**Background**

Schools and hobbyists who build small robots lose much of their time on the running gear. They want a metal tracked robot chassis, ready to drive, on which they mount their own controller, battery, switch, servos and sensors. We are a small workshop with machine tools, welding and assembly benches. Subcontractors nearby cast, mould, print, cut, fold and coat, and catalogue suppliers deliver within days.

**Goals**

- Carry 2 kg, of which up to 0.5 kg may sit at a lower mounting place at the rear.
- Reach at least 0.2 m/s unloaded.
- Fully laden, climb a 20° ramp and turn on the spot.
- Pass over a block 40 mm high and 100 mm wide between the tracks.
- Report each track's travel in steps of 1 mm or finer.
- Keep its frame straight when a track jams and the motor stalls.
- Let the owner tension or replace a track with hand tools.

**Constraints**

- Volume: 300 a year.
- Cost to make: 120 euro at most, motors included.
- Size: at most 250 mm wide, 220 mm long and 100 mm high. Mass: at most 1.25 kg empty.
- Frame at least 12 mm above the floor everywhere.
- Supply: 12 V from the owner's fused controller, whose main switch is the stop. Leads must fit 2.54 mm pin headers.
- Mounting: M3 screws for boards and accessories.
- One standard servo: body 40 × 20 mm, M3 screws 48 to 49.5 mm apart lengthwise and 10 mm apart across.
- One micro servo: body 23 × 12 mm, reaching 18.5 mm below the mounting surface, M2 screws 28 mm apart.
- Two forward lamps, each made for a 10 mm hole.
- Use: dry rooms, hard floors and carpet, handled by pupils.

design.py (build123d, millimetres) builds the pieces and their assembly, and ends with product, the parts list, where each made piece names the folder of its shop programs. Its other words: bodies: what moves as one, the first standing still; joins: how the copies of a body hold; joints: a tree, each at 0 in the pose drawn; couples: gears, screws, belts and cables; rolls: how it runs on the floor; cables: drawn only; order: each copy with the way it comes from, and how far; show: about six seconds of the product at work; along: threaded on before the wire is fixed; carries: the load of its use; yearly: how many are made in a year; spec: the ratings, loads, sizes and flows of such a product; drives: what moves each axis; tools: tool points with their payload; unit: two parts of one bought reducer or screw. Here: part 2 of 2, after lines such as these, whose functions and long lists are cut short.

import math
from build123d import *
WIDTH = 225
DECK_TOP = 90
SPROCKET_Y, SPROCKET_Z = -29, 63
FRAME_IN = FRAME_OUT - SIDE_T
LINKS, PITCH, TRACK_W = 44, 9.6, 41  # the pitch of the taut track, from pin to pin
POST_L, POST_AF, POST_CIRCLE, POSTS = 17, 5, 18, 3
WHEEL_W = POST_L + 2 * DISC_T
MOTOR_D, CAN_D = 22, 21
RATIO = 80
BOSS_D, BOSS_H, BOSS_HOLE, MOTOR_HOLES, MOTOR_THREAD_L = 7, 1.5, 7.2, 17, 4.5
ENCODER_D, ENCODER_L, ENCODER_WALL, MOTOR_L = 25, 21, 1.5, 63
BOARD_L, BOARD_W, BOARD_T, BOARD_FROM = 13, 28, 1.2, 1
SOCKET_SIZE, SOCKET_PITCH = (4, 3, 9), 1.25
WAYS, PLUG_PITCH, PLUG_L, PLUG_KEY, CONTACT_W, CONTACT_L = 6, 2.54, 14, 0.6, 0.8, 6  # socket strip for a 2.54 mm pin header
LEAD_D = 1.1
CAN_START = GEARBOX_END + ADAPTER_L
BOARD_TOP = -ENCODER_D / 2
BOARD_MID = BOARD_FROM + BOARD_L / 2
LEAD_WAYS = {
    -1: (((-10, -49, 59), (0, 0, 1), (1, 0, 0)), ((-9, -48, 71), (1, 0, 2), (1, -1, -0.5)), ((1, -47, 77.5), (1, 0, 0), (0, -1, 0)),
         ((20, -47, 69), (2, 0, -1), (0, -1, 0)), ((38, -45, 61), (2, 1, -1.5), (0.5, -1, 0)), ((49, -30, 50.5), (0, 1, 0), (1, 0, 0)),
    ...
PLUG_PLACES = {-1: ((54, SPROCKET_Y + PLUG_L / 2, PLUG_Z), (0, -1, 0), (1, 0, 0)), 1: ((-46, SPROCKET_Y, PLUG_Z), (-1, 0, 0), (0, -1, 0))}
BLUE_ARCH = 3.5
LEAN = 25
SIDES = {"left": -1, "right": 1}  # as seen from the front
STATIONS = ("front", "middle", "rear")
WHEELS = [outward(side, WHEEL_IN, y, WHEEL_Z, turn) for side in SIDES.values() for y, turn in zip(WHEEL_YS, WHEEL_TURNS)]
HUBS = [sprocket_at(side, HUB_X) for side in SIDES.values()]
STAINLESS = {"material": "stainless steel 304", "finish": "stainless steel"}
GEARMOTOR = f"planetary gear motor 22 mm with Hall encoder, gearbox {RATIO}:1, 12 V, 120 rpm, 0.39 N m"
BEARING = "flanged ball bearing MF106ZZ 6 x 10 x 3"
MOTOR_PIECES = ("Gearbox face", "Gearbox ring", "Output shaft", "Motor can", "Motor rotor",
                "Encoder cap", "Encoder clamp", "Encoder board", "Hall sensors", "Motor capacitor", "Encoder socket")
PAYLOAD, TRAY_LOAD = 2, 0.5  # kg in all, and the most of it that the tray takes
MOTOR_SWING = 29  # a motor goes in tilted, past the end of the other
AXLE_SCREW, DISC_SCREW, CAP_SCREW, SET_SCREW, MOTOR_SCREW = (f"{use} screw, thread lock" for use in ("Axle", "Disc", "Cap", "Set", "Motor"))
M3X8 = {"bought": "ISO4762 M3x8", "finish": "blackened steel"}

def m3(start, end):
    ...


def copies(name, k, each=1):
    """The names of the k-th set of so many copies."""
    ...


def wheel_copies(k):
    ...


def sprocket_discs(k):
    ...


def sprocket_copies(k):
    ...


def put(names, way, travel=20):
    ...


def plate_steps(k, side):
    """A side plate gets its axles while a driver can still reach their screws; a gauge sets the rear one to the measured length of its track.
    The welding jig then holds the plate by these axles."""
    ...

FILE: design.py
def side_steps(k, side):
    """Motor, wheels, sprocket and track of one side. A wheel's disc screws are tightened on a 6 mm mandrel, which lines up its bearings.
    The hub is set along its shaft in line with the wheels. The closed track sags 1 to 4 mm; as it wears, the owner draws the rear axle back."""
    out, back = [side, 0, 0], [-side, 0, 0]
    motor = [name for piece in MOTOR_PIECES for name in copies(piece, k)]
    swing = {"at": [side * FRAME_IN, SPROCKET_Y, SPROCKET_Z - MOTOR_D / 2], "axis": [0, -side, 0], "angle": MOTOR_SWING}
    along = [-side * math.cos(math.radians(MOTOR_SWING)), 0, -math.sin(math.radians(MOTOR_SWING))]
    steps = [{**put(motor, along), "turn": swing}, put(copies(MOTOR_SCREW, k, 2), out)]
    for n in range(3 * k, 3 * k + 3):
        discs, screws = copies("Wheel disc", n, 2), copies(DISC_SCREW, n, 2 * POSTS)
        rings = list(zip(copies("Bearing inner ring", n, 2), copies("Bearing outer ring", n, 2)))
        steps += [{"group": f"outer disc {n + 1}", "steps": [{"put": discs[1:]}, put(list(rings[1]), out)]},
                  {"group": f"wheel {n + 1}", "steps": [{"put": discs[:1]}, put(list(rings[0]), back), put(copies("Post", n, POSTS), out), put(screws[:POSTS], back),
                                                        put([f"@outer disc {n + 1}"], out), put(screws[POSTS:], out)]},
                  put([f"@wheel {n + 1}"], out, 30), put(copies("Cone cap", n), out), put(copies(CAP_SCREW, n), out)]
    n = len(WHEELS) + k
    discs, screws = sprocket_discs(k), copies(DISC_SCREW, n, 2 * POSTS)
    steps += [put(copies("Drive hub", k), out), put(copies(SET_SCREW, k), list(Plane(HUBS[k]).x_dir), 10),
              {"group": f"inner disc {k + 1}", "steps": [{"put": discs[:1]}, put(copies("Post", n, POSTS), out), put(screws[:POSTS], back)]},
              put([f"@inner disc {k + 1}"], out, 30), put(discs[1:], out), put(screws[POSTS:], out), put(copies("Cone cap", n), out), put(copies(CAP_SCREW, n), out)]
    return steps + [{"put": copies("Track", k), "in_place": "opened"}]


def leads(side):
    """Six cores from a board's socket to its plug: blue and black for the motor, four grey ones for the encoder."""
    socket = (side * (FRAME_IN - MOTOR_L + BOARD_MID), SPROCKET_Y + side * BOARD_W / 2, SPROCKET_Z + BOARD_TOP + SOCKET_SIZE[1] / 2)
    stops = [((socket, (0, side, 0), (1, 0, 0)), SOCKET_PITCH), *((way, SOCKET_PITCH) for way in LEAD_WAYS[side]), (PLUG_PLACES[side], PLUG_PITCH)]
    cables = []
    for core, colour in enumerate(("#23468c", "black", *["#b9bbc0"] * 4)):
        through = [["frame", list(Vector(at) + Vector(across).normalized() * pitch * (core - (WAYS - 1) / 2)), list(way)] for (at, way, across), pitch in stops]
        if side > 0 and core == 0:
            for _, at, _ in through[3:5]:
                at[2] += BLUE_ARCH
        cables.append({"d": LEAD_D, "finish": f"{colour} plastic", "through": through})
    return cables


WHEEL_NAMES = [f"{name} {station} wheel" for name in SIDES for station in STATIONS]

product = {
    "name": "Tracked robot chassis MK1S",
    "yearly": 300,
    "pieces": {
        "Deck": {"folder": "deck", **STAINLESS},
        "Side plate": {"folder": "side_plate", **STAINLESS},
        "Truss plate": {"folder": "truss_plate", **STAINLESS},
        "Tray": {"folder": "tray", **STAINLESS},
        "Lamp plate": {"folder": "lamp_plate", **STAINLESS},
        "Wheel disc": {"folder": "wheel_disc", "material": "aluminium 6061-T6", "finish": "aluminium"},
        "Inner sprocket disc": {"folder": "inner_sprocket_disc", **STAINLESS},
        "Outer sprocket disc": {"folder": "outer_sprocket_disc", **STAINLESS},
        "Axle": {"folder": "axle", "material": "aluminium 6061-T6", "finish": "aluminium"},
        "Drive hub": {"folder": "drive_hub", "material": "stainless steel 303", "finish": "stainless steel"},
        "Cone cap": {"folder": "cone_cap", "material": "aluminium 6061-T6", "finish": "#223f94 anodised aluminium"},
        "Track": {"bought": f"1:16 model tank track: chain of {LINKS} plastic links on steel pins, {TRACK_W} wide, {PITCH} pitch", "material": "acetal (POM)",
                  "finish": "#34363a plastic", "grams": 72},
        "Lead plug": {"bought": "keyed socket strip 1 x 6, 2.54 mm pitch, 3 A, crimped on the leads", "material": "PA6", "finish": "black plastic", "grams": 0.7},
        "Post": {"bought": "hexagon standoff M3 x 17, tapped through, 5 across flats, brass", "material": "brass", "finish": "brass", "grams": 2.2,
                 "threads": [m3([0, 0, z], [0, 0, POST_L / 2]) for z in (0, POST_L)]},
        "Bearing inner ring": {"bought": BEARING, "material": "bearing steel 100Cr6", "finish": "steel", "grams": 0.35},
        "Bearing outer ring": {"bought": BEARING, "material": "bearing steel 100Cr6", "finish": "steel", "grams": 0.55},
        AXLE_SCREW: M3X8, DISC_SCREW: M3X8, CAP_SCREW: M3X8,
        MOTOR_SCREW: {"bought": "ISO7380 M3x6", "finish": "blackened steel"},
        SET_SCREW: {"bought": "ISO4026 M3x4", "finish": "blackened steel"},
        "Washer": {"bought": "ISO7089 M3", "finish": "zinc steel"},
        "Wide washer": {"bought": "large washer ISO 7093, 3.2 x 9 x 0.8", "material": "steel", "finish": "zinc steel", "grams": 0.35},
        "Gearbox face": {"bought": GEARMOTOR, "material": "zinc", "finish": "zinc steel", "grams": 8,
                         "threads": [m3([x, 0, 0], [x, 0, -MOTOR_THREAD_L]) for x in (-MOTOR_HOLES / 2, MOTOR_HOLES / 2)]},
        "Gearbox ring": {"bought": GEARMOTOR, "material": "steel", "finish": "blackened steel", "grams": 12},
        "Output shaft": {"bought": GEARMOTOR, "material": "steel C45", "finish": "steel", "grams": 14},
        "Motor can": {"bought": GEARMOTOR, "material": "steel", "finish": "nickel", "grams": 36},
        "Motor rotor": {"bought": GEARMOTOR, "material": "copper", "finish": "copper", "grams": 14},
        "Encoder cap": {"bought": GEARMOTOR, "material": "ABS", "finish": "black plastic", "grams": 4},
        "Encoder clamp": {"bought": GEARMOTOR, "material": "steel", "finish": "zinc steel", "grams": 0.2},
        "Encoder board": {"bought": GEARMOTOR, "material": "FR4", "finish": "#14683c plastic", "grams": 1},
        "Hall sensors": {"bought": GEARMOTOR, "material": "epoxy", "finish": "black plastic", "grams": 0.2},
        "Motor capacitor": {"bought": GEARMOTOR, "material": "epoxy", "finish": "black plastic", "grams": 0.2},
        "Encoder socket": {"bought": GEARMOTOR, "material": "PA6", "finish": "grey plastic", "grams": 0.2},
    },
    "bodies": {
        "frame": ["Deck-1"],
        **{f"{name} sprocket": sprocket_copies(k) for k, name in enumerate(SIDES)},
        **{f"{name} rotor": copies("Motor rotor", k) for k, name in enumerate(SIDES)},
        **{name: wheel_copies(k) for k, name in enumerate(WHEEL_NAMES)},
    },
    "joins": [
        # TIG in a jig: all tabs from outside; the ends of tray and truss plate and the deck's rear corners from inside
        *[[plate, side, "weld"] for plate in ("Deck-1", "Truss plate-1", "Tray-1") for side in copies("Side plate", 0, 2)],
        *[[plate, "Deck-1", "weld"] for plate in copies("Lamp plate", 0, 2)],
        # Each bearing is pressed in by its outer ring, from outside the wheel, up to its flange; retaining compound fills the loose end of the fit
        *[[ring, disc, "press"] for ring, disc in zip(copies("Bearing outer ring", 0, 12), copies("Wheel disc", 0, 12))],
    ],
    "joints": [
        *[{"name": f"{name} {part}", "type": "hinge", "on": "frame", "moves": f"{name} {part}", "at": [side * x, SPROCKET_Y, SPROCKET_Z], "axis": [1, 0, 0]}
          for name, side in SIDES.items() for part, x in (("sprocket", FRAME_IN), ("rotor", FRAME_IN - CAN_START))],
        *[{"name": name, "type": "hinge", "on": "frame", "moves": name, "at": list((at * Pos(0, 0, WHEEL_W / 2)).position), "axis": [1, 0, 0]}
          for name, at in zip(WHEEL_NAMES, WHEELS)],
    ],
    "couples": [
        *[{"follows": f"{name} rotor", "drive": f"{name} sprocket", "ratio": RATIO, "between": [f"Motor rotor-{k + 1}", f"Output shaft-{k + 1}"], "unit": True}
          for k, name in enumerate(SIDES)],
        *[{"follows": f"{name} {station} wheel", "drive": f"{name} sprocket", "belt": f"Track-{k + 1}",
           "between": [copies("Wheel disc", 3 * k + n, 2)[(n + k) // 2], sprocket_discs(k)[(n + k) // 2]]}
          for k, name in enumerate(SIDES) for n, station in enumerate(STATIONS)],
    ],
    # 120 rpm unloaded gives 0.25 m/s. With its payload the chassis slips at about 0.26 N m a side, well under the rating.
    "drives": [{"joint": f"{name} sprocket", "by": [f"Motor can-{k + 1}", f"Motor rotor-{k + 1}"], "rated": 0.39, "peak": 0.78, "speed": 720}
               for k, name in enumerate(SIDES)],
    "order": [
        {"put": ["Tray-1"]}, *[step for k, side in enumerate(SIDES.values()) for step in plate_steps(k, side)],
        put(["Truss plate-1"], [0, -math.cos(math.radians(LEAN)), math.sin(math.radians(LEAN))]), put(["Deck-1"], [0, 0, 1]),
        put(copies("Lamp plate", 0, 2), [0, -1, 0]),
        *[step for k, side in enumerate(SIDES.values()) for step in side_steps(k, side)],
        put(copies("Lead plug", 0, 2), [0, 1, 0], 30),
    ],
    # Rails, both from the owner's fused controller through the lead plugs; its main switch is the stop:
    #   12 V, 0.7 A rated and 1.8 A stalled a motor, from one H-bridge channel each, on the blue and the black core (plugs 3 A)
    #   5 V, 10 mA an encoder, with ground and the signals A and B, on the four grey cores
    # The leads are sold loose; the owner ties them to the deck's slots.
    "cables": [cable for side in SIDES.values() for cable in leads(side)],
    "rolls": {"along": [0, -1, 0], "wheels": [[name, copies("Wheel disc", k, 2)[1]] for k, name in enumerate(WHEEL_NAMES)], "driven_by": "left middle wheel"},
    "tools": [{"on": "Deck-1", "at": [0, 0, DECK_TOP], "payload_kg": PAYLOAD}],
    "carries": [{"on": ["Deck-1"], "newtons": 10 * PAYLOAD}, {"on": ["Tray-1"], "newtons": 10 * TRAY_LOAD}],
    "spec": {"size": [WIDTH, 200, None], "grams": 1150, "volts": 12, "rpm": 120 * RATIO},
    "show": [{"move": {"left sprocket": 540, "right sprocket": 540}, "seconds": 3}, {"move": {"left sprocket": 0, "right sprocket": 0}, "seconds": 3}],
}
